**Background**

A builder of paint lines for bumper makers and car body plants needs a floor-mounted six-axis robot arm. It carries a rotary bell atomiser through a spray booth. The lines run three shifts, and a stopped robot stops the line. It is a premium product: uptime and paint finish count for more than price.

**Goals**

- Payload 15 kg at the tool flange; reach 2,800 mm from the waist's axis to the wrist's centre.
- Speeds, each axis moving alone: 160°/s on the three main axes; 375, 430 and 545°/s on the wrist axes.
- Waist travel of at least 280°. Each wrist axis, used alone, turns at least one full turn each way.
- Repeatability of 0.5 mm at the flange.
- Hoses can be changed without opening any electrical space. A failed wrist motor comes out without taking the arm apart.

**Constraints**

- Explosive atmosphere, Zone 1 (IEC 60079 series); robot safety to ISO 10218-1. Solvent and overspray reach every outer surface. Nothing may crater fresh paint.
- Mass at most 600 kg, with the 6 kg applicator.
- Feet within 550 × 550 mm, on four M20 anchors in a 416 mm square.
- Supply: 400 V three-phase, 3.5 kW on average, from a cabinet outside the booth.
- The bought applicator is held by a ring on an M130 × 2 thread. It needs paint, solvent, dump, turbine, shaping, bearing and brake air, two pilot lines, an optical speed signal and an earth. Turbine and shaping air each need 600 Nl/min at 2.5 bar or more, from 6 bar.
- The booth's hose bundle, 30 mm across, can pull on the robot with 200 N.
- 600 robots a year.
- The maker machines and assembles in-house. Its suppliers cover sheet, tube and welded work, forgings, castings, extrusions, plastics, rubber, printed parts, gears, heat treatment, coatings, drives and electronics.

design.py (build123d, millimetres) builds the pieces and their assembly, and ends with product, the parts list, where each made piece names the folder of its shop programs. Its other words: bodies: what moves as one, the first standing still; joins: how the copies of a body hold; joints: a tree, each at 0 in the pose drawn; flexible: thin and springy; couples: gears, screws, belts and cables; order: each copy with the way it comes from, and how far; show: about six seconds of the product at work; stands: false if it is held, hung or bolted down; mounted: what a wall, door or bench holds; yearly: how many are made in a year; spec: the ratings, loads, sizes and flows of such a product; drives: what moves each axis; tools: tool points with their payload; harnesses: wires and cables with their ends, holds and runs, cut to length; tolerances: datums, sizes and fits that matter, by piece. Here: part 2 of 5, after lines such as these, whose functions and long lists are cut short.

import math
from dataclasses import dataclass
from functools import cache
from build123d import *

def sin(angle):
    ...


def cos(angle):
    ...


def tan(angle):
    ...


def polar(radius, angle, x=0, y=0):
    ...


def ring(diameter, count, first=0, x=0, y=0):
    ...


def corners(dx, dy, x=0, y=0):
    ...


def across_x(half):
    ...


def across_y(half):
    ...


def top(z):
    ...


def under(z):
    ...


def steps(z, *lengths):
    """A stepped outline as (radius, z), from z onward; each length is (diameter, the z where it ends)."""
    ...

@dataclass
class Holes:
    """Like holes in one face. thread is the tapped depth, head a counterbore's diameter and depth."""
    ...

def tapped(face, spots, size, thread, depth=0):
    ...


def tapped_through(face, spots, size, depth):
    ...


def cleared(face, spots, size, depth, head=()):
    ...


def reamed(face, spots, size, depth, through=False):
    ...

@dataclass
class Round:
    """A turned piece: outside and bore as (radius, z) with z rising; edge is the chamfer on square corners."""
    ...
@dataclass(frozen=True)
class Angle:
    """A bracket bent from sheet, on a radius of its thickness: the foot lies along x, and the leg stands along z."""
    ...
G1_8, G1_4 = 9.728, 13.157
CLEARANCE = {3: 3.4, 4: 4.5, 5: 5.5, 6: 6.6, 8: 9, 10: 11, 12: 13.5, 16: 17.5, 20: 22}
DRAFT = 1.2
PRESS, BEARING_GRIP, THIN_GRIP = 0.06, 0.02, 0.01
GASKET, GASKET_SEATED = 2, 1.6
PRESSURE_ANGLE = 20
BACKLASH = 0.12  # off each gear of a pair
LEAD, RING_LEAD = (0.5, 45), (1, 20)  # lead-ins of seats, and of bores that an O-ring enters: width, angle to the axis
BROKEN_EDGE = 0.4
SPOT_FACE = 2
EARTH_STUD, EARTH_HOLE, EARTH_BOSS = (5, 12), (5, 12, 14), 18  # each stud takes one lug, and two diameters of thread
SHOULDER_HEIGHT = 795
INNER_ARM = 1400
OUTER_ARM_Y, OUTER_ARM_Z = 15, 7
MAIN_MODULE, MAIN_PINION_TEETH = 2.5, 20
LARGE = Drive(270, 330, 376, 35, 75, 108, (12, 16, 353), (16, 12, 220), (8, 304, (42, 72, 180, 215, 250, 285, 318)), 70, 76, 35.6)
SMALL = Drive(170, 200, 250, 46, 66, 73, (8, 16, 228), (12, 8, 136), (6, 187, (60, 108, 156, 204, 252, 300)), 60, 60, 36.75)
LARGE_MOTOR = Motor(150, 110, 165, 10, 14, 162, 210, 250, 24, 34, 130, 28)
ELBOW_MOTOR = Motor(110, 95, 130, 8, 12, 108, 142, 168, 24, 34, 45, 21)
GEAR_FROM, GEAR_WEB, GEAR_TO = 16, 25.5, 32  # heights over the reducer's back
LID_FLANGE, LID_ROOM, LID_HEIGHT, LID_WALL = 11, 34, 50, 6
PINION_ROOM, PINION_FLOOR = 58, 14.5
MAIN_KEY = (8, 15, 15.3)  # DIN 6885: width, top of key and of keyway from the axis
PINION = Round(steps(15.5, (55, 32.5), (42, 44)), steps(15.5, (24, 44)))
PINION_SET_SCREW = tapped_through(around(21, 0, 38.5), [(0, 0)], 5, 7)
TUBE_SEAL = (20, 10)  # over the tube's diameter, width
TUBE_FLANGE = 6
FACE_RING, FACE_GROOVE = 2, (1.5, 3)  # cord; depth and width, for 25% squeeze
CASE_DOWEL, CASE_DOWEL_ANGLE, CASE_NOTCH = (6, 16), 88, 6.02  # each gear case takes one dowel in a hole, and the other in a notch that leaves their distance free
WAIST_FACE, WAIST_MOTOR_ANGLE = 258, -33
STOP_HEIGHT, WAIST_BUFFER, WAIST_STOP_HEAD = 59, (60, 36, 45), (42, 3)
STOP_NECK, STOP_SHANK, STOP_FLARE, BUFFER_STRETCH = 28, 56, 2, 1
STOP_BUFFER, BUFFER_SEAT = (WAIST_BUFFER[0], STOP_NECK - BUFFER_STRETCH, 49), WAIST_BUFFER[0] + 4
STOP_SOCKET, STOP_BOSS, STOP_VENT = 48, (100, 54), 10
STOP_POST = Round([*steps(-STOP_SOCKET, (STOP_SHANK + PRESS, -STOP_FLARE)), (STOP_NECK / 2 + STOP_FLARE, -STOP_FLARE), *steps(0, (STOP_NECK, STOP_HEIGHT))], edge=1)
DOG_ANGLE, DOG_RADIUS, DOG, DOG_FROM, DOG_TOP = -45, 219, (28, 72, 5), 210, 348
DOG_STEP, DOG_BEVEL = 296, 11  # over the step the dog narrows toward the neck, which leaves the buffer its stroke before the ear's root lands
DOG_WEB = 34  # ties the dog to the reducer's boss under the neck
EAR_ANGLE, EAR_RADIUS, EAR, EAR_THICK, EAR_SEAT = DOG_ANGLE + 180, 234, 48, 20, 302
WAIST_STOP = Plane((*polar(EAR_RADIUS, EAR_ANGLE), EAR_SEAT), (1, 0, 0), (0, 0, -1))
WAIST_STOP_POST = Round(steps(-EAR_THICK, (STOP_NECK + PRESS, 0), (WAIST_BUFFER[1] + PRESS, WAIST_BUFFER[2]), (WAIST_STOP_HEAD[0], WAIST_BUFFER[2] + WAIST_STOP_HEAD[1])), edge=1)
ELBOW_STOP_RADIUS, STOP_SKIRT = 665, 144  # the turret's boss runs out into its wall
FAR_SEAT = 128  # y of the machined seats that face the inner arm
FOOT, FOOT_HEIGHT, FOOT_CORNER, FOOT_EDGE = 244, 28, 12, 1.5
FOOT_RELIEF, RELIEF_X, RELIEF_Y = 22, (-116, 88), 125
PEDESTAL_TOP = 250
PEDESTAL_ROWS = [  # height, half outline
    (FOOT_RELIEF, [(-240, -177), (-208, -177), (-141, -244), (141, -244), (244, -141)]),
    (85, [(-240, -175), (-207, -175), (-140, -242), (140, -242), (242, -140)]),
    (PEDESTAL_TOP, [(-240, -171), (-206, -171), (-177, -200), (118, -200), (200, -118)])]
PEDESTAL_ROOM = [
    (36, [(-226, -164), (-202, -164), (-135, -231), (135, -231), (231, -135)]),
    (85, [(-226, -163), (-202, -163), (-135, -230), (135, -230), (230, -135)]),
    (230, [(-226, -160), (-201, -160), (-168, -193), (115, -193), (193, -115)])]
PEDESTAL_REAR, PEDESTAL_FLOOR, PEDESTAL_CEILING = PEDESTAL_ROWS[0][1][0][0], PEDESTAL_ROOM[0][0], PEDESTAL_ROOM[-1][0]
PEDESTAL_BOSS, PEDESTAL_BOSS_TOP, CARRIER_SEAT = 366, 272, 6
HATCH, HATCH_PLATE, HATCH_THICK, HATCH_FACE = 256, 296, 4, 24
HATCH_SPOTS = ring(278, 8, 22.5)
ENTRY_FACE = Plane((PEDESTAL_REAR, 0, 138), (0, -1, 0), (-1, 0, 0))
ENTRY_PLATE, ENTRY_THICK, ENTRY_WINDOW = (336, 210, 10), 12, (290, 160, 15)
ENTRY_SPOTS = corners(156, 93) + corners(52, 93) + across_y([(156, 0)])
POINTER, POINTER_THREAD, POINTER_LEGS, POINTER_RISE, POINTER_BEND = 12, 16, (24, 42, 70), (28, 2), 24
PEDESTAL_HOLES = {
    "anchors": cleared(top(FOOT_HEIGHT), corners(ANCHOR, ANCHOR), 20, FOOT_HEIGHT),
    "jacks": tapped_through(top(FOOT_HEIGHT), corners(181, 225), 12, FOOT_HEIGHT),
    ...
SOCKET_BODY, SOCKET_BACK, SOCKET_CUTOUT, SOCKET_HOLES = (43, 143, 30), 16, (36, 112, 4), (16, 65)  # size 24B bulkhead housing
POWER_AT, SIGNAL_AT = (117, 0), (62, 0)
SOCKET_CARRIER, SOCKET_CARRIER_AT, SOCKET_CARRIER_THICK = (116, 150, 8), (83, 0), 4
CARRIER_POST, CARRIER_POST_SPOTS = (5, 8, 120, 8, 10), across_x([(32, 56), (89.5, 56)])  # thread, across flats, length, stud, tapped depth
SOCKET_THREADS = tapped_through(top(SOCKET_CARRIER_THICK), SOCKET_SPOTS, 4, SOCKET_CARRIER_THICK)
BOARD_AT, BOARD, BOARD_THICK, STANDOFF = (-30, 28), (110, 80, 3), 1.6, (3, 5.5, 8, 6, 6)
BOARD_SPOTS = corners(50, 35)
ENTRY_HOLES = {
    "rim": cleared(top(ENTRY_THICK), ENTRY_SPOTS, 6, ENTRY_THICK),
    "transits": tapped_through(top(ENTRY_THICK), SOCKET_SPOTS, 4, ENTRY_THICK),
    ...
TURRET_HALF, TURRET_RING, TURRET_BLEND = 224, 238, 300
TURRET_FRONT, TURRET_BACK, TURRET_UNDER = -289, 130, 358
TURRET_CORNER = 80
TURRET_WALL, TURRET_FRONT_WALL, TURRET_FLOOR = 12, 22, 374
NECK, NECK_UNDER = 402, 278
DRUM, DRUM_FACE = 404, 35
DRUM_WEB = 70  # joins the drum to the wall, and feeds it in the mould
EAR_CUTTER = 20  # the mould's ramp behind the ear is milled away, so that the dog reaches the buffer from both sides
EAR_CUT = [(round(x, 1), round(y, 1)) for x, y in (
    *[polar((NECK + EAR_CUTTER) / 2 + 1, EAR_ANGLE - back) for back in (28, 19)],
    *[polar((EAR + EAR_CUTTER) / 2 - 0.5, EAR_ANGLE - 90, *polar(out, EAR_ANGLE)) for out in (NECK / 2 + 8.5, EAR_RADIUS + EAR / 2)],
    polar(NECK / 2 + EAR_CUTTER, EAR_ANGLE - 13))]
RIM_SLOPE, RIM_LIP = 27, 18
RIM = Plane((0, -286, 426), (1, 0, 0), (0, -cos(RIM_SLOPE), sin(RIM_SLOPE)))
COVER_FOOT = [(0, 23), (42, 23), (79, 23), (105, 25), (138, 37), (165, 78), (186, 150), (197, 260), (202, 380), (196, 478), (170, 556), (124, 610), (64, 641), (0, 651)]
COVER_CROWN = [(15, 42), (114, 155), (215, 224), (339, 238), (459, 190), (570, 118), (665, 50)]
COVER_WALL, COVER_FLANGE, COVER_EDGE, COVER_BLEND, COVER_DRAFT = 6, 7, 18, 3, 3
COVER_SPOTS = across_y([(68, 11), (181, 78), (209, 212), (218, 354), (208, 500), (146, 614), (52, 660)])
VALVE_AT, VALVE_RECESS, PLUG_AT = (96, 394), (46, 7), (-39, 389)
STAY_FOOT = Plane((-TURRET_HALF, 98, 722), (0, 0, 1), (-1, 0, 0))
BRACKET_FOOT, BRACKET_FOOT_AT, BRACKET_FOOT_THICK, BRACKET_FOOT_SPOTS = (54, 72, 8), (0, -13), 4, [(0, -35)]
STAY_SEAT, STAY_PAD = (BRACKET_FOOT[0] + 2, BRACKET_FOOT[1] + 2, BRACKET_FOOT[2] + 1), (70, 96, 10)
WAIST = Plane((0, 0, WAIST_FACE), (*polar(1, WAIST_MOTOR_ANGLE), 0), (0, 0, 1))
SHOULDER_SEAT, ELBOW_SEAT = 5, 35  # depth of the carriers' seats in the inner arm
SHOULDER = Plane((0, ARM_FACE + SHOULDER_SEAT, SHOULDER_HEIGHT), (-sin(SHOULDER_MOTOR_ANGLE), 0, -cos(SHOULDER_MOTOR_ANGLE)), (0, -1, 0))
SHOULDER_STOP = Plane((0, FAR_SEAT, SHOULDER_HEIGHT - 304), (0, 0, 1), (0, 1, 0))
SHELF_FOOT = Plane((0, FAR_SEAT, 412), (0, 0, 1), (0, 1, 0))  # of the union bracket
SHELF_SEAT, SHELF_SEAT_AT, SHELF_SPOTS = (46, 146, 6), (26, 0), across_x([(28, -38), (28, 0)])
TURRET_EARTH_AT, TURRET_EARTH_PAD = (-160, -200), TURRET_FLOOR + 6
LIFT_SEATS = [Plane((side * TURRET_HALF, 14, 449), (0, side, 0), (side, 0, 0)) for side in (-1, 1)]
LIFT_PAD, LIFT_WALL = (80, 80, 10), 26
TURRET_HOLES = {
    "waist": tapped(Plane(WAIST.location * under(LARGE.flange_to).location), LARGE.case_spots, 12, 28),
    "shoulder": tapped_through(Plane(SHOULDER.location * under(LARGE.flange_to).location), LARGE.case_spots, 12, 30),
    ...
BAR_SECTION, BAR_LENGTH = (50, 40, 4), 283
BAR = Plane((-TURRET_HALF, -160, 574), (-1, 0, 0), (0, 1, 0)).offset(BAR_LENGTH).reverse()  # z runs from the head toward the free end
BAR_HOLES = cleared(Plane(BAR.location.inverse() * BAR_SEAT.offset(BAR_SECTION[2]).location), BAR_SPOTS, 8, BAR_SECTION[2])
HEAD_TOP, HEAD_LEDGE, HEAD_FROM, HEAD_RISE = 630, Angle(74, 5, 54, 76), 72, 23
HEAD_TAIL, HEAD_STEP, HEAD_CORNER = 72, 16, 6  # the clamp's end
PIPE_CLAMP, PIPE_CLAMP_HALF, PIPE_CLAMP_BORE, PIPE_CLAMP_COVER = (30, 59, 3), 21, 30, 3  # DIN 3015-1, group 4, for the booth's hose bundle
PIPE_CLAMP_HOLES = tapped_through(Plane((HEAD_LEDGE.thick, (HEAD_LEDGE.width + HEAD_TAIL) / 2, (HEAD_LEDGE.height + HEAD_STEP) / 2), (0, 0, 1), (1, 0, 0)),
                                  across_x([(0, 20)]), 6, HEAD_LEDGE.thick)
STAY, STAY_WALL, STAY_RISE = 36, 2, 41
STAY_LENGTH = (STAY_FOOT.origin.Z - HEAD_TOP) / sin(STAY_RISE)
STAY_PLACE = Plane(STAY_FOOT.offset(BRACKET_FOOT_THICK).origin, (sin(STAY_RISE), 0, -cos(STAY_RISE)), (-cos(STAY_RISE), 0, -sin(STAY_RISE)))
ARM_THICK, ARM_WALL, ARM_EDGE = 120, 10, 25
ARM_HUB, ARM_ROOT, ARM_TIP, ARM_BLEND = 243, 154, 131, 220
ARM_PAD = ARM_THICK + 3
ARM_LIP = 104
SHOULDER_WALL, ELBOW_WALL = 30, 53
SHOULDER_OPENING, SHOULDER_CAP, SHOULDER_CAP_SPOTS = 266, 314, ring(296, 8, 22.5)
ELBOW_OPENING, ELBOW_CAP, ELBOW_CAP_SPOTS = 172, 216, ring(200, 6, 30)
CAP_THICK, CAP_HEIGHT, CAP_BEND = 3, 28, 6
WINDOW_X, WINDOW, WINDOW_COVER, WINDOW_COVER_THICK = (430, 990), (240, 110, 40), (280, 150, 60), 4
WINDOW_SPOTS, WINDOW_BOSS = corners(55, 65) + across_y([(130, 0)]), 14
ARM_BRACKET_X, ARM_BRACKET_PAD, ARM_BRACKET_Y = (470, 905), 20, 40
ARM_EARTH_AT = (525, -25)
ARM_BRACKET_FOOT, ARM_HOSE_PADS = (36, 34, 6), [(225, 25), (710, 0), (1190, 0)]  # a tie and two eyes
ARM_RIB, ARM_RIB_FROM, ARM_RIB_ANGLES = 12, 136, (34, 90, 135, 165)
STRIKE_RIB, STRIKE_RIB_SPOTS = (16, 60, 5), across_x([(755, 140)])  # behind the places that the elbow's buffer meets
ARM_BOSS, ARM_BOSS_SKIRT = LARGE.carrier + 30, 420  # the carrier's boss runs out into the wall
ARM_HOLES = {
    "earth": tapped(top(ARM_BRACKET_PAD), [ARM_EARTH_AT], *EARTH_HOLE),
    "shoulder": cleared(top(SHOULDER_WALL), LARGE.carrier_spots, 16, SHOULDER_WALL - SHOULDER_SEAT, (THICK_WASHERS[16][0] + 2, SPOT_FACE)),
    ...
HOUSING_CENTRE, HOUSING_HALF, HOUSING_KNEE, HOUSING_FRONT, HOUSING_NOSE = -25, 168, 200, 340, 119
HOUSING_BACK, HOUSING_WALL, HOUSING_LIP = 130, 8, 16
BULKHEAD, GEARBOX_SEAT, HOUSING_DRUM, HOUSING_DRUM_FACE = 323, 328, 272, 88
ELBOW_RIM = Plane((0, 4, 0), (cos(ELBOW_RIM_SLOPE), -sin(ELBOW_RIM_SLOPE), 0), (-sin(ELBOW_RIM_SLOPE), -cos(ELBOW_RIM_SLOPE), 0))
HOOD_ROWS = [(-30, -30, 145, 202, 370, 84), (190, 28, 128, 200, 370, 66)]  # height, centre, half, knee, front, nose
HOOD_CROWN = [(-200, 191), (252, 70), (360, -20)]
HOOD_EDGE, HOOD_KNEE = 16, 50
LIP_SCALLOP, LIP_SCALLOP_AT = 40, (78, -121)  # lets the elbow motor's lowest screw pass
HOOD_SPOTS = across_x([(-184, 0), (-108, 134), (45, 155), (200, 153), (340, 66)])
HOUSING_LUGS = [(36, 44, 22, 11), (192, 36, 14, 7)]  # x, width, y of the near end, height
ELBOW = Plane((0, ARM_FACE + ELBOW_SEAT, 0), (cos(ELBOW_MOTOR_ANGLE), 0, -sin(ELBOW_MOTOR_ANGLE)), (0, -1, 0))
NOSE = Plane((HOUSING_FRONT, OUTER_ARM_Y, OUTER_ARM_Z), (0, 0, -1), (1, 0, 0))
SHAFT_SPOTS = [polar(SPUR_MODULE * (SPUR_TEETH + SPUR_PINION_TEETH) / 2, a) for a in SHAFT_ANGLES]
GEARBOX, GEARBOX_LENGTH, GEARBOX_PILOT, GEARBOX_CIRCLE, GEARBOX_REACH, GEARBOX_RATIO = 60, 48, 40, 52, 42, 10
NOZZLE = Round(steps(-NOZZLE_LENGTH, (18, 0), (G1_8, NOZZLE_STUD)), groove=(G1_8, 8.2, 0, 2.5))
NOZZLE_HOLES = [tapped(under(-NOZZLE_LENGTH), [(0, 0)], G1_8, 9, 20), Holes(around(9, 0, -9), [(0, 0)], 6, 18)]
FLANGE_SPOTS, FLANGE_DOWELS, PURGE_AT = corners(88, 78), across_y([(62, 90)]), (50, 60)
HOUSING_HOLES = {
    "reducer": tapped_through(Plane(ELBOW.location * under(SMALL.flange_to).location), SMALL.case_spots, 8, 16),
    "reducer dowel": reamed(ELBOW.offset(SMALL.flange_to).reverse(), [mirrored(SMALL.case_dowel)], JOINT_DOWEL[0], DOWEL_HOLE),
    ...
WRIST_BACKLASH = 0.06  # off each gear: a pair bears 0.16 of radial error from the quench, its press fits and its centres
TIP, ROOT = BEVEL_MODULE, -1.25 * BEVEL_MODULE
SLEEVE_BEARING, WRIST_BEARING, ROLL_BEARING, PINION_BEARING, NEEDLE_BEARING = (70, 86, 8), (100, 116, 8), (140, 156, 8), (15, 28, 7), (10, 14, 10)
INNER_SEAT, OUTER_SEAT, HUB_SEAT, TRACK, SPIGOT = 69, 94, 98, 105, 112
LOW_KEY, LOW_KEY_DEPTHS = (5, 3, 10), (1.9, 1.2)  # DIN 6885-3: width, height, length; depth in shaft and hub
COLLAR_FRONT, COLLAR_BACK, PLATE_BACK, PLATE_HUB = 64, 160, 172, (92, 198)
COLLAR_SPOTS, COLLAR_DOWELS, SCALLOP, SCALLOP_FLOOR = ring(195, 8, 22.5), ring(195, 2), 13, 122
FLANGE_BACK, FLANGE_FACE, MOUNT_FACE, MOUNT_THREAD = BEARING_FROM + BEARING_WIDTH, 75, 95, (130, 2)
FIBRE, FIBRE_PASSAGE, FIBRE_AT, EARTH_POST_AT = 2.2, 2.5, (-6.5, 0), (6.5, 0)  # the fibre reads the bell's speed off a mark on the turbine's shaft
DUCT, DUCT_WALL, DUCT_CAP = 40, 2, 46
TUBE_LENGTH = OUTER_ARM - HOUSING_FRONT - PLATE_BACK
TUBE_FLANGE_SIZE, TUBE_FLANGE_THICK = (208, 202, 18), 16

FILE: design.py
ELBOW_STOP = Plane((OUTER_ARM_Z / 2, FAR_SEAT - OUTER_ARM_Y, ELBOW_STOP_RADIUS - HOUSING_FRONT), (0, 0, 1), (0, 1, 0))
STOP_PAD = [(130, -12), (50, -42)]  # the thickened wall under the stop's boss: along the arm, and height over the stop's seat

# ---- Hose duct: it takes the hoses from beyond the inner arm, through a hand hole in the outer arm's far side, to the wrist's bore
DUCT_PAD = Plane((-18, FAR_SEAT - OUTER_ARM_Y, 696), (0, 0, 1), (0, 1, 0))
DUCT_FLANGE, DUCT_FLANGE_THICK, DUCT_WINDOW, DUCT_SPOTS = (240, 100, 16), 4, (208, 68, 20), corners(92, 42) + across_x([(0, 42)])
DUCT_END, DUCT_LEG, DUCT_OFFSET, DUCT_ANGLE, DUCT_BEND = TUBE_LENGTH - 13, 130, 300, 50, 100
DUCT_RISE = 10  # the turn of the duct's plane about the arm
DUCT_SLOPE = Vector(*polar(sin(DUCT_ANGLE), 90 + DUCT_RISE), -cos(DUCT_ANGLE))
DUCT_BUSH = Round(steps(-12, (DUCT_CAP, 4)), [*steps(-12, (DUCT - 2 * PRESS, 0), (DUCT - 2 * DUCT_WALL, 1)), (DUCT / 2, 4)], 0.6)
DUCT_FUNNEL = Round([*steps(-16, (DUCT_CAP + 2, 6)), *steps(20, (DUCT + 18, 26))],
                    [*steps(-16, (DUCT - 2 * PRESS, 0), (DUCT - 2 * DUCT_WALL - 1, 4)), (DUCT / 2 - 1.5, 12), (DUCT / 2 + 1.5, 20), (DUCT / 2 + 6, 26)], 0.6)
TUBE_HOLES = {
    "flange": cleared(under(0), FLANGE_SPOTS, 10, TUBE_FLANGE_THICK),
    "flange dowels": reamed(under(0), [(x, -y) for x, y in FLANGE_DOWELS], 6, 9),
    "collar": tapped(top(TUBE_LENGTH), COLLAR_SPOTS, 6, 17, 19),
    "collar dowels": reamed(top(TUBE_LENGTH), COLLAR_DOWELS, 6, 9),
    "duct": tapped(DUCT_PAD, DUCT_SPOTS, 6, 14, 16)}

# ---- Applicator
APPLICATOR, APPLICATOR_FROM, APPLICATOR_SEAMS, APPLICATOR_KNEE, APPLICATOR_ANGLE = 140, 81, (262, 345), 402, 60
SHROUD_FROM, SHROUD = 82, [(67, 0), (58, 42), (34, 86)]
BELL, BELL_SHAFT = 56, 16
APPLICATOR_COLLAR, APPLICATOR_NECK, VALVE_BLOCK = (127, MOUNT_FACE + 6), (117, MOUNT_FACE + 12), 40
APPLICATOR_RING = Round(steps(APPLICATOR_FROM, (APPLICATOR, APPLICATOR_NECK[1] - 0.3)),
                        steps(APPLICATOR_FROM, (MOUNT_THREAD[0], APPLICATOR_COLLAR[1]), (APPLICATOR_NECK[0] + 0.4, APPLICATOR_NECK[1] - 0.3)), 1)

# ---- Seals (shaft, seat, width) and air fittings (thread, its length, across flats, height, body, length, passage)
ROLL_SEAL, WRIST_SEAL = (145, 157, 5), (TRACK, 115, 4)
PINION_SEAL, PINION_SEAL_FLOOR, PINION_PASSAGE = (PINION_BEARING[0], 23, 3), PLATE_BACK - 1, 18
FLOW_SWITCH, RELIEF_VALVE = (G1_4, 16, 24, 6, 30, 20, 8), (G1_4, 11, 27, 8, 16, 15, 6)
PRESSURE_SWITCH, PURGE_REGULATOR = (G1_4, 10, 22, 8, 28, 36), (G1_4, 24, 24, 8, 32, 44, 4)
BULKHEAD_UNION, HOSE_FITTING = (G1_4, 20, 17, 5, 13, 16, 4), (G1_8, 7, 13, 6, 12, 16, 4)
PILOT_UNION, PILOT_FITTING = (G1_4, 20, 17, 5, 10, 14, 2.5), (5, 4, 8, 5, 7.8, 14, 2.5)
FIBRE_COUPLER, FIBRE_HOLDER = (G1_4, 20, 17, 5, 9, 16, FIBRE_PASSAGE), (5, 8, 8, 4, 7, 14, FIBRE_PASSAGE)
SWITCH_SOCKET, EARTH_POST = (G1_4, 20, 17, 4, 12, 16), (5, 8, 8, 4, 7, 14)

# ---- Grease nipple M6, DIN 71412 A
GREASE_NIPPLE_D = 6  # thread, major diameter
GREASE_NIPPLE_DEEP = 5.5  # length of the thread
GREASE_NIPPLE_AF = 7  # hexagon, across flats
GREASE_NIPPLE_BODY = 3  # height of the hexagon
GREASE_NIPPLE_ANGLE = 0  # the head's lean from the thread's axis
GREASE_NIPPLE_Z = 3  # height at which the head's axis leaves the thread's
GREASE_NIPPLE_OUT = 0  # along the head's axis to its foot
GREASE_NIPPLE_HEAD = 6.5  # diameter of the head's bead, which the coupler grips

# ---- Cable brackets, and the bracket behind the turret where the booth's hoses are coupled on
TIE_SPOTS, TIE_FROM_END, TIE_SLOT, TIE_BRIDGE = across_x([(18, 8)]), 22, (12, 4), 24
TIES = {size + " cable bracket": Angle(32, 4, 28, height) for size, height in (("Long", 175), ("Middle", 130), ("Short", 80))}
SHELF, UNION_ROW = Angle(134, 6, 44, 232), 4
SHELF_TOP = Plane((SHELF.thick, 0, 0), (0, 0, 1), (1, 0, 0))
SHELF_HOLES = {
    "unions": tapped_through(SHELF_TOP, [(158 + 24 * row, 30 * (k - (UNION_ROW - 1) / 2)) for row in (1, 0, -1) for k in range(UNION_ROW)], G1_4, SHELF.thick),
    "bracket": tapped_through(SHELF_TOP, across_x([(217, 8)]), 6, SHELF.thick),
    "earth": tapped_through(SHELF_TOP, [(70, 0)], 5, SHELF.thick)}

# ---- Hose guides on the inner arm: the bundle slides and turns in their eyes
GUIDE, GUIDE_HEIGHT, GUIDE_CORNER = Angle(66, 4, 28, 90), 58, 30
EYE_BORE, EYE_SEAT, EYE_PLAY, EYE_RING = 38, 50, 0.4, (54, 48.5, 1.5)
HOSE_EYE = Round(steps(-10, (EYE_SEAT + 8, 0), (EYE_SEAT, 14)), [(EYE_BORE / 2 + 4, -10), (EYE_BORE / 2 + 1, -5), *steps(0, (EYE_BORE, 4)), (EYE_BORE / 2 + 1, 9), (EYE_BORE / 2 + 4, 14)],
                 0.6, (EYE_SEAT, EYE_RING[1], GUIDE.thick, GUIDE.thick + EYE_RING[2] + 0.2))


# ======== Features that many pieces share

def outline(points, plane=Plane.XY):
    return plane * Face(Wire.make_polygon([Vector(*p) for p in points]))


def turned(points, plane=Plane.XY, mode=Mode.ADD):
    revolve(plane * outline(points, Plane.XZ), Axis(plane.origin, plane.z_dir), mode=mode)


def disc(diameter, start, end, plane=Plane.XY, at=(0, 0), mode=Mode.ADD):
    with Locations(plane.location * Pos(*at, (start + end) / 2)):
        Cylinder(diameter / 2, abs(end - start), mode=mode)


def bore(diameter, start, end, plane=Plane.XY, at=(0, 0)):
    disc(diameter, start, end, plane, at, Mode.SUBTRACT)


def seat(diameter, mouth, floor, plane=Plane.XY, at=(0, 0), lead=LEAD):
    """A bore with a lead-in at its mouth."""
    radius, inward = diameter / 2, math.copysign(lead[0] / tan(lead[1]), floor - mouth)
    turned([(0, mouth), (radius + lead[0], mouth), (radius, mouth + inward), (radius, floor), (0, floor)], Plane(plane.location * Pos(*at)), Mode.SUBTRACT)


def stop_socket(face):
    seat(STOP_SHANK, 0, -STOP_SOCKET, face)
    bore(STOP_VENT, 0, -STOP_BOSS[1], face)


def boss(diameter, start, end, plane=Plane.XY, at=(0, 0), draft=3):
    """A round boss with draft, of this diameter at its start."""
    turned([(0, start), (diameter / 2, start), (diameter / 2 - abs(end - start) * tan(draft), end), (0, end)], Plane(plane.location * Pos(*at)))


def rounded(size, plane=Plane.XY, at=(0, 0)):
    with BuildSketch(plane) as sketch:
        with Locations(at):
            RectangleRounded(*size)
    return sketch.sketch.face()


def hexagon(flats, plane=Plane.XY):
    return outline(ring(flats / cos(30), 6), plane)


def drill(*patterns):
    for holes in patterns:
        lengths = [(holes.head[0], -holes.head[1])] if holes.head else []
        lengths += [(holes.d, -holes.thread)] if holes.thread else []
        lengths += [(holes.drill, -holes.depth)] if holes.depth > holes.thread else []
        wall = steps(0, *lengths)
        if holes.countersink:
            wall[:1] = [(holes.countersink / 2, 0), (holes.d / 2, (holes.d - holes.countersink) / 2)]
        cutter = Solid.revolve(outline([(0, 0.5), (wall[0][0], 0.5), *wall[not holes.countersink:], (0, -holes.depth)], Plane.XZ), 360, Axis.Z)
        with Locations(*[holes.face.location * Pos(*spot) for spot in holes.spots]):
            add(cutter, mode=Mode.SUBTRACT)


def lathe_piece(shape, *patterns):
    with BuildPart() as piece:
        turned(shape.contour)
        if shape.groove:
            mouth, floor, start, end = shape.groove
            turned([*steps(start, (floor, end)), *steps(end, (mouth + math.copysign(0.2, mouth - floor), start))], mode=Mode.SUBTRACT)
        drill(*patterns)
    return piece.part


def backlash(module):
    return BACKLASH if module == MAIN_MODULE else WRIST_BACKLASH


def spur_outline(module, teeth, z):
    """Involute teeth, the first on +x."""
    pitch = module * teeth / 2
    base, root, tip = pitch * cos(PRESSURE_ANGLE), pitch - 1.25 * module, pitch + module
    radii = [max(base, root), (max(base, root) + tip) / 2, tip]

    def involute(radius):
        angle = math.acos(base / radius)
        return math.tan(angle) - angle

    halves = [math.degrees((math.pi * module / 2 - backlash(module)) / (2 * pitch) + involute(pitch) - involute(r)) for r in radii]
    with BuildLine() as tooth:
        for side in (-1, 1):
            ThreePointArc(*[polar(r, side * a) for r, a in zip(radii, halves)])
            if base > root:
                Line(polar(root, side * halves[0]), polar(base, side * halves[0]))
        Polyline(polar(tip, -halves[2]), polar(tip + module / 2, 0), polar(tip, halves[2]))
        Line(polar(root, halves[0]), polar(root, 360 / teeth - halves[0]))
    return top(z) * Face(Wire([edge.rotate(Axis.Z, 360 * k / teeth) for k in range(teeth) for edge in tooth.edges()]))


def spur_gear(shape, module, teeth, *patterns):
    with BuildPart() as gear:
        turned(shape.contour)
        start, end = shape.outside[0][1], shape.outside[-1][1]
        extrude(spur_outline(module, teeth, start - 1), end - start + 2, dir=(0, 0, 1), mode=Mode.INTERSECT)
        drill(*patterns)
    return gear.part


def parallel_key(width, height, length):
    with BuildPart() as key:
        with BuildSketch():
            SlotOverall(length, width)
        extrude(amount=height)
    return key.part


def bevel_gear(blank, bevel, *patterns, keyseat=None):
    def gap(share):
        def place(side, height):
            radius, z = bevel.point(height, share)
            return radius, side * share * bevel.half_gap(height), z
        with BuildLine() as section:
            for side in (-1, 1):
                ThreePointArc(place(side, ROOT), place(side, 0), place(side, TIP + 0.3))
            for height in (ROOT, TIP + 0.3):
                Line(place(-1, height), place(1, height))
        return section.wire()

    cutter = Solid.make_loft([gap(0.7), gap(1.1)], ruled=True)
    with BuildPart() as gear:
        add(lathe_piece(blank, *patterns))
        with PolarLocations(0, bevel.teeth):
            add(cutter, mode=Mode.SUBTRACT)
        if keyseat:
            add(keyseat * parallel_key(*LOW_KEY), mode=Mode.SUBTRACT)
    return gear.part


def keyway(key, start, end, mode=Mode.SUBTRACT):
    with Locations((0, 0, (start + end) / 2)):
        Box(key[2] if mode == Mode.SUBTRACT else key[1], key[0], abs(end - start), align=(Align.MIN, Align.CENTER, Align.CENTER), mode=mode)


def low_keyway(diameter, key=LOW_KEY, depths=LOW_KEY_DEPTHS):
    return key[0], diameter / 2 + key[1] - depths[0], diameter / 2 + depths[1]


def keyed(hub, diameter):
    with BuildPart() as piece:
        add(hub)
        keyway(low_keyway(diameter), 0, PLATE_BACK)
    return piece.part


def flat_piece(edge, thickness, spots, hole, window=None):
    """A plate or gasket with its screw holes."""
    with BuildPart() as plate:
        extrude(edge, thickness, dir=(0, 0, 1))
        if window:
            extrude(window, thickness, dir=(0, 0, 1), mode=Mode.SUBTRACT)
        drill(Holes(top(thickness), spots, hole, thickness))
    return plate.part


def circle(diameter):
    return Face(Wire.make_circle(diameter / 2))


def tube(outer, inner, length):
    with BuildPart() as piece:
        disc(outer, 0, length)
        bore(inner, 0, length)
    return piece.part


def rim_of(body, plane):
    """The outline of a casting's slanted rim, laid flat."""
    return plane.to_local_coords(body.faces().filter_by(plane).sort_by(SortBy.AREA)[-1])


# ======== Pedestal

def faceted(rows):
    return Solid.make_loft([outline(across_x(half), top(z)).outer_wire() for z, half in rows], ruled=True)


def stop_dog():
    """The waist's dog, standing on the x axis."""
    with BuildPart() as dog:
        with BuildSketch(top(DOG_FROM)) as head:
            with Locations((DOG_RADIUS, 0)):
                Trapezoid(DOG[1], DOG[0], 90 - DOG_BEVEL, rotation=90)
            fillet(head.vertices(), DOG[2])
        extrude(head.sketch, DOG_TOP - DOG_FROM, taper=DRAFT)
        extrude(rounded(DOG, top(DOG_FROM), (DOG_RADIUS, 0)), DOG_STEP - DOG_FROM, taper=DRAFT)
        extrude(rounded((DOG[0] + DOG_WEB, *DOG[1:]), top(DOG_FROM), (DOG_RADIUS - DOG_WEB / 2, 0)), PEDESTAL_BOSS_TOP - DOG_FROM, taper=DRAFT)
        fillet(dog.edges().filter_by(Plane.XY).filter_by_position(Axis.Z, PEDESTAL_TOP, DOG_STEP - 1).sort_by(Axis.X)[-3:], DOG[2])
    return dog.part


@cache
def pedestal_skin():
    with BuildPart() as skin:
        add(faceted(PEDESTAL_ROWS))
        fillet(skin.faces().sort_by(Axis.Z)[-1].edges().filter_by(lambda e: e.center().X > PEDESTAL_REAR + 1), 4)
        plate = rounded((2 * FOOT, 2 * FOOT, FOOT_CORNER), top(FOOT_RELIEF))
        extrude(plate, FOOT_HEIGHT - FOOT_RELIEF, taper=3)
        extrude(plate, -FOOT_RELIEF, taper=DRAFT)
        chamfer(skin.faces().sort_by(Axis.Z)[0].edges(), FOOT_EDGE)
        for plane, (start, end) in ((Plane.XZ, RELIEF_X), (Plane.YZ, (-RELIEF_Y, RELIEF_Y))):
            relief = outline([(start - 12, 0), (end + 12, 0), (end, FOOT_RELIEF), (start, FOOT_RELIEF)], plane)
            extrude(relief, 2 * FOOT, both=True, mode=Mode.SUBTRACT)
        boss(PEDESTAL_BOSS, PEDESTAL_TOP, PEDESTAL_BOSS_TOP)
        add(stop_dog().rotate(Axis.Z, DOG_ANGLE))
    return skin.part


@cache
def pedestal_room():
    with BuildPart() as room:
        add(faceted(PEDESTAL_ROOM))
        fillet(room.faces().filter_by(Axis.Z).edges(), 5)
        disc(HATCH, FOOT_RELIEF, PEDESTAL_FLOOR)
        extrude(rounded(ENTRY_WINDOW, ENTRY_FACE), 20, both=True)
    return room.part


def make_pedestal():
    with BuildPart() as pedestal:
        add(pedestal_skin())
        add(pedestal_room(), mode=Mode.SUBTRACT)
        bore(HATCH_PLATE + 4, 0, HATCH_FACE)
        bore(LARGE.body + 6, WAIST_FACE + CARRIER_SEAT, PEDESTAL_BOSS_TOP)
        seat(LARGE.carrier, WAIST_FACE + CARRIER_SEAT, WAIST_FACE)
        bore(LARGE.tube + 40, PEDESTAL_CEILING, WAIST_FACE)
        drill(*PEDESTAL_HOLES.values())
    return pedestal.part


def make_bottom_plate():
    return flat_piece(circle(HATCH_PLATE), HATCH_THICK, HATCH_SPOTS, CLEARANCE[6])


def make_bottom_gasket():
    return flat_piece(circle(HATCH_PLATE), GASKET, HATCH_SPOTS, CLEARANCE[6], circle(HATCH))


def make_entry_plate():
    with BuildPart() as plate:
        extrude(rounded(ENTRY_PLATE), ENTRY_THICK)
        chamfer(plate.faces().filter_by(Axis.Z).edges(), BROKEN_EDGE)
        for at in (POWER_AT, SIGNAL_AT):
            extrude(rounded(SOCKET_CUTOUT, at=at), ENTRY_THICK, mode=Mode.SUBTRACT)
        drill(*ENTRY_HOLES.values())
    return plate.part


def socket_carrier_blank():
    with BuildPart() as carrier:
        extrude(rounded(SOCKET_CARRIER, at=SOCKET_CARRIER_AT), SOCKET_CARRIER_THICK)
        for at in (POWER_AT, SIGNAL_AT):
            extrude(rounded(SOCKET_CUTOUT, at=at), SOCKET_CARRIER_THICK, mode=Mode.SUBTRACT)
        drill(cleared(top(SOCKET_CARRIER_THICK), CARRIER_POST_SPOTS, CARRIER_POST[0], SOCKET_CARRIER_THICK))
    return carrier.part


def make_socket_carrier():
    with BuildPart() as carrier:
        add(socket_carrier_blank())
        drill(SOCKET_THREADS)
    return carrier.part


def make_entry_gasket():
    return flat_piece(rounded(ENTRY_PLATE), GASKET, ENTRY_SPOTS, CLEARANCE[6], rounded(ENTRY_WINDOW))


def make_junction_board():
    return flat_piece(rounded(BOARD), BOARD_THICK, BOARD_SPOTS, 3.2)


def make_stop_post():
    return lathe_piece(STOP_POST)


def make_stop_buffer():
    return tube(*STOP_BUFFER)


def make_waist_stop_post():
    return lathe_piece(WAIST_STOP_POST)


def make_waist_stop_buffer():
    return tube(*WAIST_BUFFER)


# ======== Turret

def turret_body(wall, front, back, floor):
    """The turret between these faces, its sides drawn in by wall. Its faces fall away from x = 0, the parting."""
    half, reach = TURRET_HALF - wall, TURRET_RING + 2
    fall = 0 if wall else tan(DRAFT)
    with BuildSketch(Plane.XZ.offset(-back)) as face:
        with Locations((0, SHOULDER_HEIGHT)):
            Circle(TURRET_RING - wall)
        Polygon(*across_y([(0, floor), (half, floor + half * fall), (half, SHOULDER_HEIGHT)]), align=None)
        fillet(face.vertices().filter_by_position(Axis.Y, SHOULDER_HEIGHT - 200, SHOULDER_HEIGHT - 10), TURRET_BLEND + wall)
    with BuildSketch(top(floor)) as plan:
        bend = front + TURRET_CORNER + 20
        Polygon(*across_y([(0, front), (half, front + half * fall), (half, bend), (reach, bend), (reach, back - reach * fall), (0, back)]), align=None)
        fillet([v for v in plan.vertices() if abs(v.X) > 1 and v.Y < bend - 1], TURRET_CORNER - wall)
    with BuildPart() as body:
        extrude(face.sketch, back - front)
        extrude(plan.sketch, 2 * SHOULDER_HEIGHT, mode=Mode.INTERSECT)
        split(bisect_by=RIM.offset(-RIM_LIP if wall else 0), keep=Keep.BOTTOM)
    return body.part


def cover_outline(inset, height=0):
    """The foot of the shoulder cover's dome, drawn in by inset."""
    half, low, high = max(u for u, _ in COVER_FOOT), COVER_FOOT[0][1], COVER_FOOT[-1][1]
    points = [(u * (1 - inset / half), v + inset * (low + high - 2 * v) / (high - low)) for u, v in COVER_FOOT]
    with BuildSketch(top(height)) as sketch:
        with BuildLine():
            Spline(*across_y(points), periodic=True)
        make_face()
    return sketch.sketch.face()

@cache
def turret_skin():
    with BuildPart() as skin:
        add(turret_body(0, TURRET_FRONT, TURRET_BACK, TURRET_UNDER))
        disc(NECK, NECK_UNDER, TURRET_FLOOR - 6)
        turned([(0, TURRET_FLOOR - 6), (NECK / 2, TURRET_FLOOR - 6), (NECK / 2 - 14, TURRET_FLOOR + 26), (0, TURRET_FLOOR + 60)])
        with BuildSketch(top(EAR_SEAT - SPOT_FACE)) as ear:
            x, y = polar(EAR_RADIUS, EAR_ANGLE)
            SlotCenterPoint((x / 2, y / 2), (x, y), EAR)
            Polygon((0, 0), (0, y + EAR / 2 - x * tan(2)), polar(EAR / 2 - 0.5, 92, x, y), (x, y), align=None)
        extrude(ear.sketch, EAR_THICK + SPOT_FACE)
    return skin.part


@cache
def turret_room():
    with BuildPart() as room:
        add(turret_body(TURRET_WALL, TURRET_FRONT + TURRET_FRONT_WALL, TURRET_BACK - TURRET_WALL - 4, TURRET_FLOOR))
        bore(DRUM, -TURRET_BACK, -DRUM_FACE, Plane.XZ, (0, SHOULDER_HEIGHT))
        extrude(rounded((TURRET_BACK - DRUM_FACE, DRUM_WEB, 10), Plane.YZ, ((TURRET_BACK + DRUM_FACE) / 2 + 2, SHOULDER_HEIGHT)), TURRET_RING, mode=Mode.SUBTRACT)
        extrude(rounded(STAY_PAD, STAY_FOOT, BRACKET_FOOT_AT), -TURRET_WALL, mode=Mode.SUBTRACT)
        for face in LIFT_SEATS:
            extrude(rounded(LIFT_PAD, face), -LIFT_WALL, mode=Mode.SUBTRACT)
        bore(EARTH_BOSS, TURRET_FLOOR, TURRET_EARTH_PAD, at=TURRET_EARTH_AT)
        turned([(0, 0), (STOP_SKIRT / 2, 0), (STOP_BOSS[0] / 2, -STOP_BOSS[1]), (0, -STOP_BOSS[1])], SHOULDER_STOP, Mode.SUBTRACT)
        turned([(0, TURRET_FLOOR), (LARGE.body / 2 + 12, TURRET_FLOOR), (LARGE.body / 2 + 4, TURRET_FLOOR + 18), (0, TURRET_FLOOR + 48)])
        extrude(RIM * cover_outline(COVER_WALL), RIM_LIP + 1, dir=-RIM.z_dir)
    return room.part


def make_turret():
    with BuildPart() as turret:
        add(turret_skin())
        add(turret_room(), mode=Mode.SUBTRACT)
        for joint, end in ((WAIST, TURRET_FLOOR - WAIST_FACE), (SHOULDER, LARGE.length)):
            bore(LARGE.flange + 4, 0, LARGE.flange_to, joint)
            seat(LARGE.body, LARGE.flange_to, end, joint, lead=RING_LEAD)
        bore(BUFFER_SEAT, 0, TURRET_BACK - FAR_SEAT, SHOULDER_STOP)
        stop_socket(SHOULDER_STOP)
        extrude(rounded(SHELF_SEAT, SHELF_FOOT, SHELF_SEAT_AT), TURRET_BACK - FAR_SEAT, mode=Mode.SUBTRACT)
        with BuildSketch(top(NECK_UNDER)) as ramp:
            for (x0, y0), (x1, y1) in zip(EAR_CUT, EAR_CUT[1:]):
                SlotCenterPoint(((x0 + x1) / 2, (y0 + y1) / 2), (x1, y1), EAR_CUTTER)
        extrude(ramp.sketch, EAR_SEAT + EAR_THICK - NECK_UNDER, mode=Mode.SUBTRACT)
        bore(BUFFER_SEAT, 0, SPOT_FACE, WAIST_STOP)
        seat(STOP_NECK, 0, -EAR_THICK, WAIST_STOP)
        bore(VALVE_RECESS[0], 0, 10, TURRET_HOLES["valve"].face, VALVE_AT)
        bore(24, 0, 10, TURRET_HOLES["plug"].face, PLUG_AT)
        extrude(rounded(STAY_SEAT, STAY_FOOT, BRACKET_FOOT_AT), TURRET_RING - TURRET_HALF, mode=Mode.SUBTRACT)
        drill(*TURRET_HOLES.values())
    return turret.part


@cache
def cover_dome(wall):
    height = max(w for _, w in COVER_CROWN) + 20
    slopes = [Vector(*b) - Vector(*a) for a, b in zip(COVER_CROWN[:1] + COVER_CROWN, COVER_CROWN[1:] + COVER_CROWN[-1:])]
    crown = [Vector(*p) + Vector(s.Y, -s.X).normalized() * wall for p, s in zip(COVER_CROWN, slopes)]
    with BuildPart() as dome:
        loft([cover_outline(wall + w * tan(COVER_DRAFT), w) for w in (-10, height)], ruled=True)
        with BuildSketch(Plane.YZ):
            with BuildLine():
                arch = Spline(*crown)
                Polyline(arch @ 1, (crown[-1].X, -20), (0, -20), (0, crown[0].Y), arch @ 0)
            make_face()
        extrude(amount=TURRET_RING, both=True, mode=Mode.INTERSECT)
        fillet(dome.faces().sort_by(Axis.Z)[-1].edges(), COVER_EDGE - wall)
    return dome.part


def cover_skin(rim, dome):
    with BuildPart() as skin:
        extrude(rim, COVER_FLANGE, dir=(0, 0, 1))
        add(dome(0).split(top(1)))
        flange = [face for face in skin.faces().filter_by(Plane.XY) if face.inner_wires()][0]
        fillet(flange.inner_wires()[0].edges(), COVER_BLEND)
    return skin.part


def domed_cover(rim, dome, spots, screw):
    with BuildPart() as cover:
        add(cover_skin(rim, dome))
        add(dome(COVER_WALL), mode=Mode.SUBTRACT)
        drill(cleared(top(COVER_FLANGE), spots, screw, COVER_FLANGE))
    return cover.part


def make_shoulder_cover():
    return domed_cover(rim_of(turret_skin(), RIM), cover_dome, COVER_SPOTS, 6)


def make_shoulder_gasket():
    return flat_piece(rim_of(turret_skin(), RIM), GASKET, COVER_SPOTS, CLEARANCE[6], cover_outline(COVER_WALL))


def pointer_path():
    points = [(-POINTER_THREAD + 3, 0)]
    for leg, rise in zip(POINTER_LEGS, (0, *POINTER_RISE)):
        points.append(polar(leg, rise, *points[-1]))
    return points


def make_waist_pointer():
    with BuildPart() as pointer:
        with BuildLine():
            FilletPolyline(*pointer_path(), radius=POINTER_BEND)
        with BuildSketch(Plane.YZ.offset(pointer_path()[0][0])):
            Circle(POINTER / 2)
        sweep()
    return pointer.part


def make_bracket_bar():
    width, height, wall = BAR_SECTION
    with BuildPart() as bar:
        extrude(outline([(0, 0), (width, 0), (width, wall), (wall, wall), (wall, height), (0, height)]), BAR_LENGTH)
        drill(BAR_HOLES)
    return bar.part


def make_bracket_stay():
    with BuildPart() as stay:
        disc(STAY, -STAY, STAY_LENGTH + STAY)
        bore(STAY - 2 * STAY_WALL, -STAY, STAY_LENGTH + STAY)
        for face in (STAY_FOOT.offset(BRACKET_FOOT_THICK), top(HEAD_TOP)):
            split(bisect_by=Plane(STAY_PLACE.location.inverse() * face.location))
    return stay.part


def make_bracket_foot():
    """The hole under the stay lets the air out while it is welded."""
    return flat_piece(rounded(BRACKET_FOOT, at=BRACKET_FOOT_AT), BRACKET_FOOT_THICK, [*BRACKET_FOOT_SPOTS, (0, 0)], CLEARANCE[8])


def head_web(plane=Plane.XY):
    """The head's upright outline, rearward and downward from the middle of its ledge."""
    half, edge, low, bar = HEAD_LEDGE.width / 2, 2 * HEAD_LEDGE.thick, HEAD_LEDGE.height, HEAD_TOP - BAR.origin.Z
    root, tail, foot = -half - HEAD_FROM, half + HEAD_TAIL, bar + BAR_SECTION[1]
    with BuildSketch(plane) as web:
        Polygon((-half, edge), (half, edge), (half, HEAD_STEP), (tail, HEAD_STEP), (tail, low), (-half, low), (-half, foot - HEAD_FROM * tan(HEAD_RISE)),
                (root, foot), (root, bar), (-half, bar - HEAD_FROM * tan(HEAD_RISE)), align=None)
        fillet([v for v in web.vertices() if v.X > tail - 1 or abs(v.Y - low) < 1], HEAD_CORNER)
    return web.sketch.face()


def make_bracket_head():
    with BuildPart() as head:
        add(bent_angle(HEAD_LEDGE).split(top(HEAD_STEP), Keep.BOTTOM))
        extrude(head_web(Plane.YZ), HEAD_LEDGE.thick, dir=(1, 0, 0))
        drill(PIPE_CLAMP_HOLES)
    return head.part


def make_pipe_clamp_half():
    with BuildPart() as half:
        add(flat_piece(rounded(PIPE_CLAMP), PIPE_CLAMP_HALF, PIPE_CLAMP_HOLES.spots, CLEARANCE[6]))
        bore(PIPE_CLAMP_BORE, -PIPE_CLAMP[0] / 2, PIPE_CLAMP[0] / 2, Plane.YZ)
    return half.part


def make_pipe_clamp_cover():
    return flat_piece(rounded(PIPE_CLAMP), PIPE_CLAMP_COVER, PIPE_CLAMP_HOLES.spots, CLEARANCE[6])


# ======== Main drives

def gear_room(drive):
    return MAIN_MODULE * (drive.teeth + 2) + 5


def gear_case_holes(drive, motor):
    return {"flange": cleared(top(LID_FLANGE), drive.lid_spots, drive.lid_screws[0], LID_FLANGE),
            "motor": tapped(top(LID_HEIGHT), ring(motor.circle, 4, 45, drive.offset), motor.screw, 20),
            "dowel": reamed(top(LID_FLANGE), drive.dowel_spots[:1], 6, LID_FLANGE, True),
            "bracket": tapped(top(LID_HEIGHT), across_x([(-drive.tube / 2 - 20, 8)]), 6, 10, 12),
            "grease": tapped_through(top(LID_HEIGHT), across_x([(-12, drive.tube / 2 + 30)]), G1_4, LID_HEIGHT - LID_ROOM)}


@cache
def gear_case_skin(drive, motor):
    with BuildPart() as skin:
        disc(drive.body - 2, 0, LID_FLANGE)
        boss(gear_room(drive) + 2 * LID_WALL + 1, LID_FLANGE, LID_HEIGHT, draft=2)
        extrude(rounded((motor.side + 2, motor.side + 2, motor.side / 7), top(LID_FLANGE), (drive.offset, 0)), LID_HEIGHT - LID_FLANGE, taper=2)
    return skin.part


def gear_case_room(drive):
    with BuildPart() as room:
        boss(gear_room(drive) + 2, 0, LID_ROOM, draft=2)
        fillet(room.edges().sort_by(Axis.Z)[-1], 3)
    return room.part


def gear_case(drive, motor):
    with BuildPart() as case:
        add(gear_case_skin(drive, motor))
        add(gear_case_room(drive), mode=Mode.SUBTRACT)
        bore(drive.tube + 10, LID_ROOM, LID_HEIGHT)
        seat(drive.tube + TUBE_SEAL[0], LID_HEIGHT, LID_HEIGHT - TUBE_SEAL[1])
        bore(PINION_ROOM, PINION_FLOOR, LID_HEIGHT, at=(drive.offset, 0))
        seat(motor.pilot, LID_HEIGHT, LID_HEIGHT - 4, at=(drive.offset, 0))
        depth, width = FACE_GROOVE
        for inner, place in ((drive.ring_bore, Pos(0, 0, 0)), (motor.ring_bore, Pos(drive.offset, 0, LID_HEIGHT - depth))):
            add(place * tube(inner + 2 * width, inner, depth), mode=Mode.SUBTRACT)
        with BuildSketch() as notch:
            SlotCenterPoint(polar(drive.body / 2, CASE_DOWEL_ANGLE + 180), drive.dowel_spots[1], CASE_NOTCH)
        extrude(notch.sketch, LID_FLANGE, mode=Mode.SUBTRACT)
        drill(*gear_case_holes(drive, motor).values())
    return case.part


def centre_gear_shape(drive):
    return Round(steps(GEAR_FROM, (MAIN_MODULE * (drive.teeth + 2), GEAR_TO)), steps(GEAR_FROM, (drive.tube + 12, GEAR_WEB), (drive.tube + 50, GEAR_TO)))


def centre_gear_holes(drive):
    return cleared(top(GEAR_WEB), ring(drive.tube + 32, 6), 6, GEAR_WEB - GEAR_FROM)


def cable_tube_shape(drive):
    end, inner = drive.length + LID_HEIGHT + 3, drive.tube / 2 - 3.5
    return Round(steps(-TUBE_FLANGE, (drive.tube + 36, 0), (drive.tube, end)),
                 [(inner + 5, -TUBE_FLANGE), (inner, 2), (inner, end - 4), (inner + 1.5, end)], 1)


def cable_tube_holes(drive):
    return cleared(under(-TUBE_FLANGE), ring(drive.tube + 22, 4, 45), 5, TUBE_FLANGE)


def make_large_gear_case():
    return gear_case(LARGE, LARGE_MOTOR)


def make_elbow_gear_case():
    return gear_case(SMALL, ELBOW_MOTOR)


def make_large_centre_gear():
    return spur_gear(centre_gear_shape(LARGE), MAIN_MODULE, LARGE.teeth, centre_gear_holes(LARGE))


def make_elbow_centre_gear():
    return spur_gear(centre_gear_shape(SMALL), MAIN_MODULE, SMALL.teeth, centre_gear_holes(SMALL))


def make_large_cable_tube():
    return lathe_piece(cable_tube_shape(LARGE), cable_tube_holes(LARGE))


def make_elbow_cable_tube():
    return lathe_piece(cable_tube_shape(SMALL), cable_tube_holes(SMALL))


def make_motor_pinion():
    with BuildPart() as pinion:
        add(spur_gear(PINION, MAIN_MODULE, MAIN_PINION_TEETH, PINION_SET_SCREW))
        keyway(MAIN_KEY, 0, LID_HEIGHT)
    return pinion.part


def bent_angle(size):
    with BuildPart() as angle:
        with BuildSketch(Plane.XZ) as section:
            Polygon((0, 0), (size.foot, 0), (size.foot, size.thick), (size.thick, size.thick), (size.thick, size.height), (0, size.height), align=None)
            fillet(section.vertices().sort_by_distance((size.thick, size.thick, 0))[0], size.thick)
            fillet(section.vertices().sort_by_distance((0, 0, 0))[0], 2 * size.thick)
        extrude(amount=size.width / 2, both=True)
    return angle.part


def cable_bracket(size):
    with BuildPart() as bracket:
        add(bent_angle(size))
        with BuildSketch(Plane.YZ):
            with Locations((0, size.height - TIE_FROM_END)), GridLocations(0, TIE_BRIDGE, 1, 2):
                SlotOverall(*TIE_SLOT)
        extrude(amount=size.thick, mode=Mode.SUBTRACT)
        drill(cleared(top(size.thick), TIE_SPOTS, 6, size.thick))
    return bracket.part


def make_long_cable_bracket():
    return cable_bracket(TIES["Long cable bracket"])


def make_middle_cable_bracket():
    return cable_bracket(TIES["Middle cable bracket"])


def make_short_cable_bracket():
    return cable_bracket(TIES["Short cable bracket"])


def make_guide_bracket():
    with BuildPart() as bracket:
        add(bent_angle(GUIDE))
        fillet(bracket.edges().filter_by(Axis.X).group_by(Axis.Z)[-1], GUIDE_CORNER)
        bore(EYE_SEAT + EYE_PLAY, 0, GUIDE.thick, Plane.YZ, (0, GUIDE_HEIGHT))
        drill(cleared(top(GUIDE.thick), TIE_SPOTS, 6, GUIDE.thick))
    return bracket.part


def make_hose_eye():
    return lathe_piece(HOSE_EYE)


def make_union_bracket():
    with BuildPart() as bracket:
        add(bent_angle(SHELF))
        drill(cleared(top(SHELF.thick), SHELF_SPOTS, 8, SHELF.thick), *SHELF_HOLES.values())
    return bracket.part


# ======== Inner arm

def arm_outline(inset, z):
    lean = math.degrees(math.asin((ARM_ROOT - ARM_TIP) / INNER_ARM))
    side = 90 - lean
    turn = side - math.degrees(math.acos((ARM_ROOT + ARM_BLEND) / (ARM_HUB + ARM_BLEND)))
    blend = polar(ARM_HUB + ARM_BLEND, turn)
    hub, neck, tip = polar(ARM_HUB - inset, turn), polar(-ARM_BLEND - inset, side, *blend), polar(ARM_TIP - inset, side, INNER_ARM)
    with BuildSketch(top(z)) as sketch:
        with BuildLine():
            ThreePointArc((hub[0], -hub[1]), (inset - ARM_HUB, 0), hub)
            RadiusArc(hub, neck, -ARM_BLEND - inset)
            Line(neck, tip)
            ThreePointArc(tip, (INNER_ARM + ARM_TIP - inset, 0), (tip[0], -tip[1]))
            Line((tip[0], -tip[1]), (neck[0], -neck[1]))
            RadiusArc((neck[0], -neck[1]), (hub[0], -hub[1]), -ARM_BLEND - inset)
        make_face()
    return sketch.sketch.face()


def arm_body(wall):
    with BuildPart() as body:
        lean = (ARM_THICK / 2 - wall) * tan(2)
        loft([arm_outline(wall + lean, wall), arm_outline(wall, ARM_THICK / 2), arm_outline(wall + lean, ARM_THICK - wall)], ruled=True)
        fillet(body.faces().filter_by(Axis.Z).edges(), ARM_EDGE - wall)
    return body.part


@cache
def arm_skin():
    with BuildPart() as skin:
        add(arm_body(0))
        disc(SHOULDER_CAP, ARM_THICK - 1, ARM_PAD)
        disc(ELBOW_CAP, ARM_THICK - 1, ARM_PAD, at=(INNER_ARM, 0))
        for x in WINDOW_X:
            extrude(rounded(WINDOW_COVER, top(ARM_PAD), (x, 0)), -4)
        for at in ARM_HOSE_PADS:
            extrude(rounded(ARM_BRACKET_FOOT, top(ARM_PAD), at), -4)
    return skin.part


@cache
def arm_room():
    with BuildPart() as room:
        add(arm_body(ARM_WALL))
        turned([(0, ARM_WALL), (ARM_BOSS_SKIRT / 2, ARM_WALL), (ARM_BOSS / 2, SHOULDER_WALL), (0, SHOULDER_WALL)], mode=Mode.SUBTRACT)
        bore(SMALL.body + 22, 0, ELBOW_SEAT + 4, at=(INNER_ARM, 0))
        bore(SMALL.carrier + 20, 0, ELBOW_WALL, at=(INNER_ARM, 0))
        rib = outline(across_x([(ARM_RIB_FROM, -ARM_RIB / 2), (2 * ARM_HUB, -ARM_RIB / 2)]))
        for angle in ARM_RIB_ANGLES:  # from wall to wall, so that the hub is a box
            extrude([rib.rotate(Axis.Z, side * angle) for side in (1, -1)], ARM_THICK, mode=Mode.SUBTRACT)
        extrude([rounded(STRIKE_RIB, at=at) for at in STRIKE_RIB_SPOTS], ARM_THICK, mode=Mode.SUBTRACT)
        for x, cap, opening in ((0, SHOULDER_CAP, SHOULDER_OPENING), (INNER_ARM, ELBOW_CAP, ELBOW_OPENING)):
            bore(cap, ARM_LIP, ARM_PAD, at=(x, 0))
            disc(opening, ARM_LIP, ARM_PAD, at=(x, 0))
        for x, bracket in zip(WINDOW_X, ARM_BRACKET_X):
            for along, y in WINDOW_SPOTS:
                bore(WINDOW_BOSS, ARM_LIP, ARM_PAD, at=(x + along, y))
            extrude(rounded(WINDOW, top(ARM_LIP), (x, 0)), ARM_PAD - ARM_LIP)
            extrude(rounded(ARM_BRACKET_FOOT, at=(bracket, ARM_BRACKET_Y - 4)), ARM_BRACKET_PAD, mode=Mode.SUBTRACT)
        for at in ARM_HOSE_PADS:
            extrude(rounded(ARM_BRACKET_FOOT, top(ARM_LIP), at), ARM_WALL, mode=Mode.SUBTRACT)
        bore(EARTH_BOSS, 0, ARM_BRACKET_PAD, at=ARM_EARTH_AT)
    return room.part


def make_inner_arm():
    with BuildPart() as arm:
        add(arm_skin())
        add(arm_room(), mode=Mode.SUBTRACT)
        seat(LARGE.carrier, 0, SHOULDER_SEAT)
        bore(LARGE.tube + 40, 0, SHOULDER_WALL)
        bore(SMALL.body + 4, 0, ELBOW_SEAT - CARRIER_SEAT, at=(INNER_ARM, 0))
        seat(SMALL.carrier, ELBOW_SEAT - CARRIER_SEAT, ELBOW_SEAT, at=(INNER_ARM, 0))
        bore(SMALL.tube + 40, 0, ELBOW_WALL, at=(INNER_ARM, 0))
        drill(*ARM_HOLES.values())
    return arm.part


def cap_section(diameter, opening):
    """The corners of a spun cap's inside, from its middle to its rim."""
    return [(0, CAP_HEIGHT), (opening / 2 - CAP_HEIGHT, CAP_HEIGHT), (opening / 2, 0), (diameter / 2, 0)]


def arm_cap(diameter, opening, spots):
    inside = cap_section(diameter, opening)
    outside = [(r + CAP_THICK * tan(22.5) * (0 < k < 3), z + CAP_THICK) for k, (r, z) in enumerate(inside)]
    with BuildPart() as cap:
        with BuildSketch(Plane.XZ) as section:
            Polygon(*inside, *reversed(outside), align=None)
            for corner, more in ((inside[1], 0), (outside[1], CAP_THICK), (inside[2], CAP_THICK), (outside[2], 0)):
                fillet(section.vertices().sort_by_distance((*corner, 0))[0], CAP_BEND + more)
            chamfer(section.vertices().sort_by_distance((*outside[-1], 0))[0], BROKEN_EDGE)
        revolve(axis=Axis.Z)
        drill(cleared(top(CAP_THICK), spots, 6, CAP_THICK))
    return cap.part


def make_shoulder_cap():
    return arm_cap(SHOULDER_CAP, SHOULDER_OPENING, SHOULDER_CAP_SPOTS)


def make_elbow_cap():
    return arm_cap(ELBOW_CAP, ELBOW_OPENING, ELBOW_CAP_SPOTS)


def make_shoulder_cap_gasket():
    return flat_piece(circle(SHOULDER_CAP), GASKET, SHOULDER_CAP_SPOTS, CLEARANCE[6], circle(SHOULDER_OPENING + 8))


def make_elbow_cap_gasket():
    return flat_piece(circle(ELBOW_CAP), GASKET, ELBOW_CAP_SPOTS, CLEARANCE[6], circle(ELBOW_OPENING + 8))


def make_window_cover():
    return flat_piece(rounded(WINDOW_COVER), WINDOW_COVER_THICK, WINDOW_SPOTS, CLEARANCE[6])


def make_window_gasket():
    return flat_piece(rounded(WINDOW_COVER), GASKET, WINDOW_SPOTS, CLEARANCE[6], rounded(WINDOW))


# ======== Elbow housing

def housing_outline(plane, centre, half, knee, front, nose, radius):
    with BuildSketch(plane) as sketch:
        with BuildLine():
            Polyline(*across_x([(centre, -half), (knee, -half), (front, -nose)]))
            ThreePointArc((centre, half), (centre - half, 0), (centre, -half))
        make_face()
        fillet(sketch.vertices().filter_by_position(Axis.X, knee - 1, knee + 1), radius)
    return sketch.sketch.face()


def housing_body(wall, front):
    with BuildPart() as body:
        sections = []
        for y in (HOUSING_BACK - wall, -HOUSING_BACK):
            inset = wall + (HOUSING_BACK - y) * tan(DRAFT)
            nose = HOUSING_NOSE - 10 * (HOUSING_HALF - HOUSING_NOSE) / (HOUSING_FRONT - HOUSING_KNEE)
            sections.append(housing_outline(Plane.XZ.offset(-y), HOUSING_CENTRE, HOUSING_HALF - inset, HOUSING_KNEE, HOUSING_FRONT + 10, nose - inset, 40))
        loft(sections, ruled=True)
        split(bisect_by=Plane.YZ.offset(front), keep=Keep.BOTTOM)
    return body.part


@cache
def housing_skin():
    with BuildPart() as skin:
        add(housing_body(0, HOUSING_FRONT))
        split(bisect_by=ELBOW_RIM, keep=Keep.BOTTOM)
        for x, width, end, height in HOUSING_LUGS:
            loft([rounded((width - less, 2 * height + 10 - less, 3), Plane.XZ.offset(-y), (x, 5 - HOUSING_HALF))
                  for y, less in ((HOUSING_BACK, 0), (end, 6))], ruled=True)
    return skin.part


def hood_outline(inset, height):
    (low, *a), (high, *b) = HOOD_ROWS
    centre, half, knee, front, nose = [p + (q - p) * (height - low) / (high - low) for p, q in zip(a, b)]
    return housing_outline(top(height), centre, half - inset, knee, front, nose - inset, HOOD_KNEE)


def housing_opening():
    with BuildSketch() as opening:
        add(hood_outline(COVER_WALL, 0).split(Plane.YZ.offset(BULKHEAD + 6), Keep.BOTTOM))
        with Locations(LIP_SCALLOP_AT):
            Circle(LIP_SCALLOP / 2)
    return opening.sketch.face()


@cache
def housing_room():
    with BuildPart() as room:
        add(housing_body(HOUSING_WALL, BULKHEAD))
        split(bisect_by=ELBOW_RIM.offset(-HOUSING_LIP), keep=Keep.BOTTOM)
        bore(HOUSING_DRUM, -HOUSING_BACK, -HOUSING_DRUM_FACE, Plane.XZ)
        extrude(ELBOW_RIM * housing_opening(), HOUSING_LIP + 1, dir=-ELBOW_RIM.z_dir)
    return room.part


def make_elbow_housing():
    with BuildPart() as housing:
        add(housing_skin())
        add(housing_room(), mode=Mode.SUBTRACT)
        bore(SMALL.flange + 4, 0, SMALL.flange_to, ELBOW)
        seat(SMALL.body, SMALL.flange_to, SMALL.length + LID_FLANGE, ELBOW, lead=RING_LEAD)
        for at in SHAFT_SPOTS:
            seat(GEARBOX_PILOT, GEARBOX_SEAT - HOUSING_FRONT, 0, NOSE, at)
            bore(GEARBOX + 3, GEARBOX_SEAT - HOUSING_FRONT - 14, GEARBOX_SEAT - HOUSING_FRONT, NOSE, at)
        drill(*HOUSING_HOLES.values())
    return housing.part


def make_purge_nozzle():
    return lathe_piece(NOZZLE, *NOZZLE_HOLES)


@cache
def hood_dome(wall):
    with BuildPart() as dome:
        loft([hood_outline(wall, row[0]) for row in HOOD_ROWS], ruled=True)
        with BuildSketch(Plane.XZ) as side:
            (rear, _), knee, (front, low) = HOOD_CROWN
            Polygon((rear, 2 * low - knee[1]), (2 * front - knee[0], 2 * low - knee[1]), knee, HOOD_CROWN[0], align=None)
            fillet(side.vertices().sort_by_distance((*knee, 0))[0], HOOD_KNEE)
            if wall:
                offset(amount=-wall)
        extrude(amount=HOUSING_HALF, both=True, mode=Mode.INTERSECT)
        crown = [face for face in dome.faces() if abs(face.normal_at().Z) > 0.6 and face.center().Z > 0]
        sides = [edge for edge in Shell(crown).edges() if abs(edge.tangent_at().Y) < 0.99 or edge.center().X < 0]
        fillet(sides, HOOD_EDGE - wall)
    return dome.part


def make_elbow_cover():
    return domed_cover(rim_of(housing_skin(), ELBOW_RIM), hood_dome, HOOD_SPOTS, 5)


def make_elbow_gasket():
    return flat_piece(rim_of(housing_skin(), ELBOW_RIM), GASKET, HOOD_SPOTS, CLEARANCE[5], housing_opening())
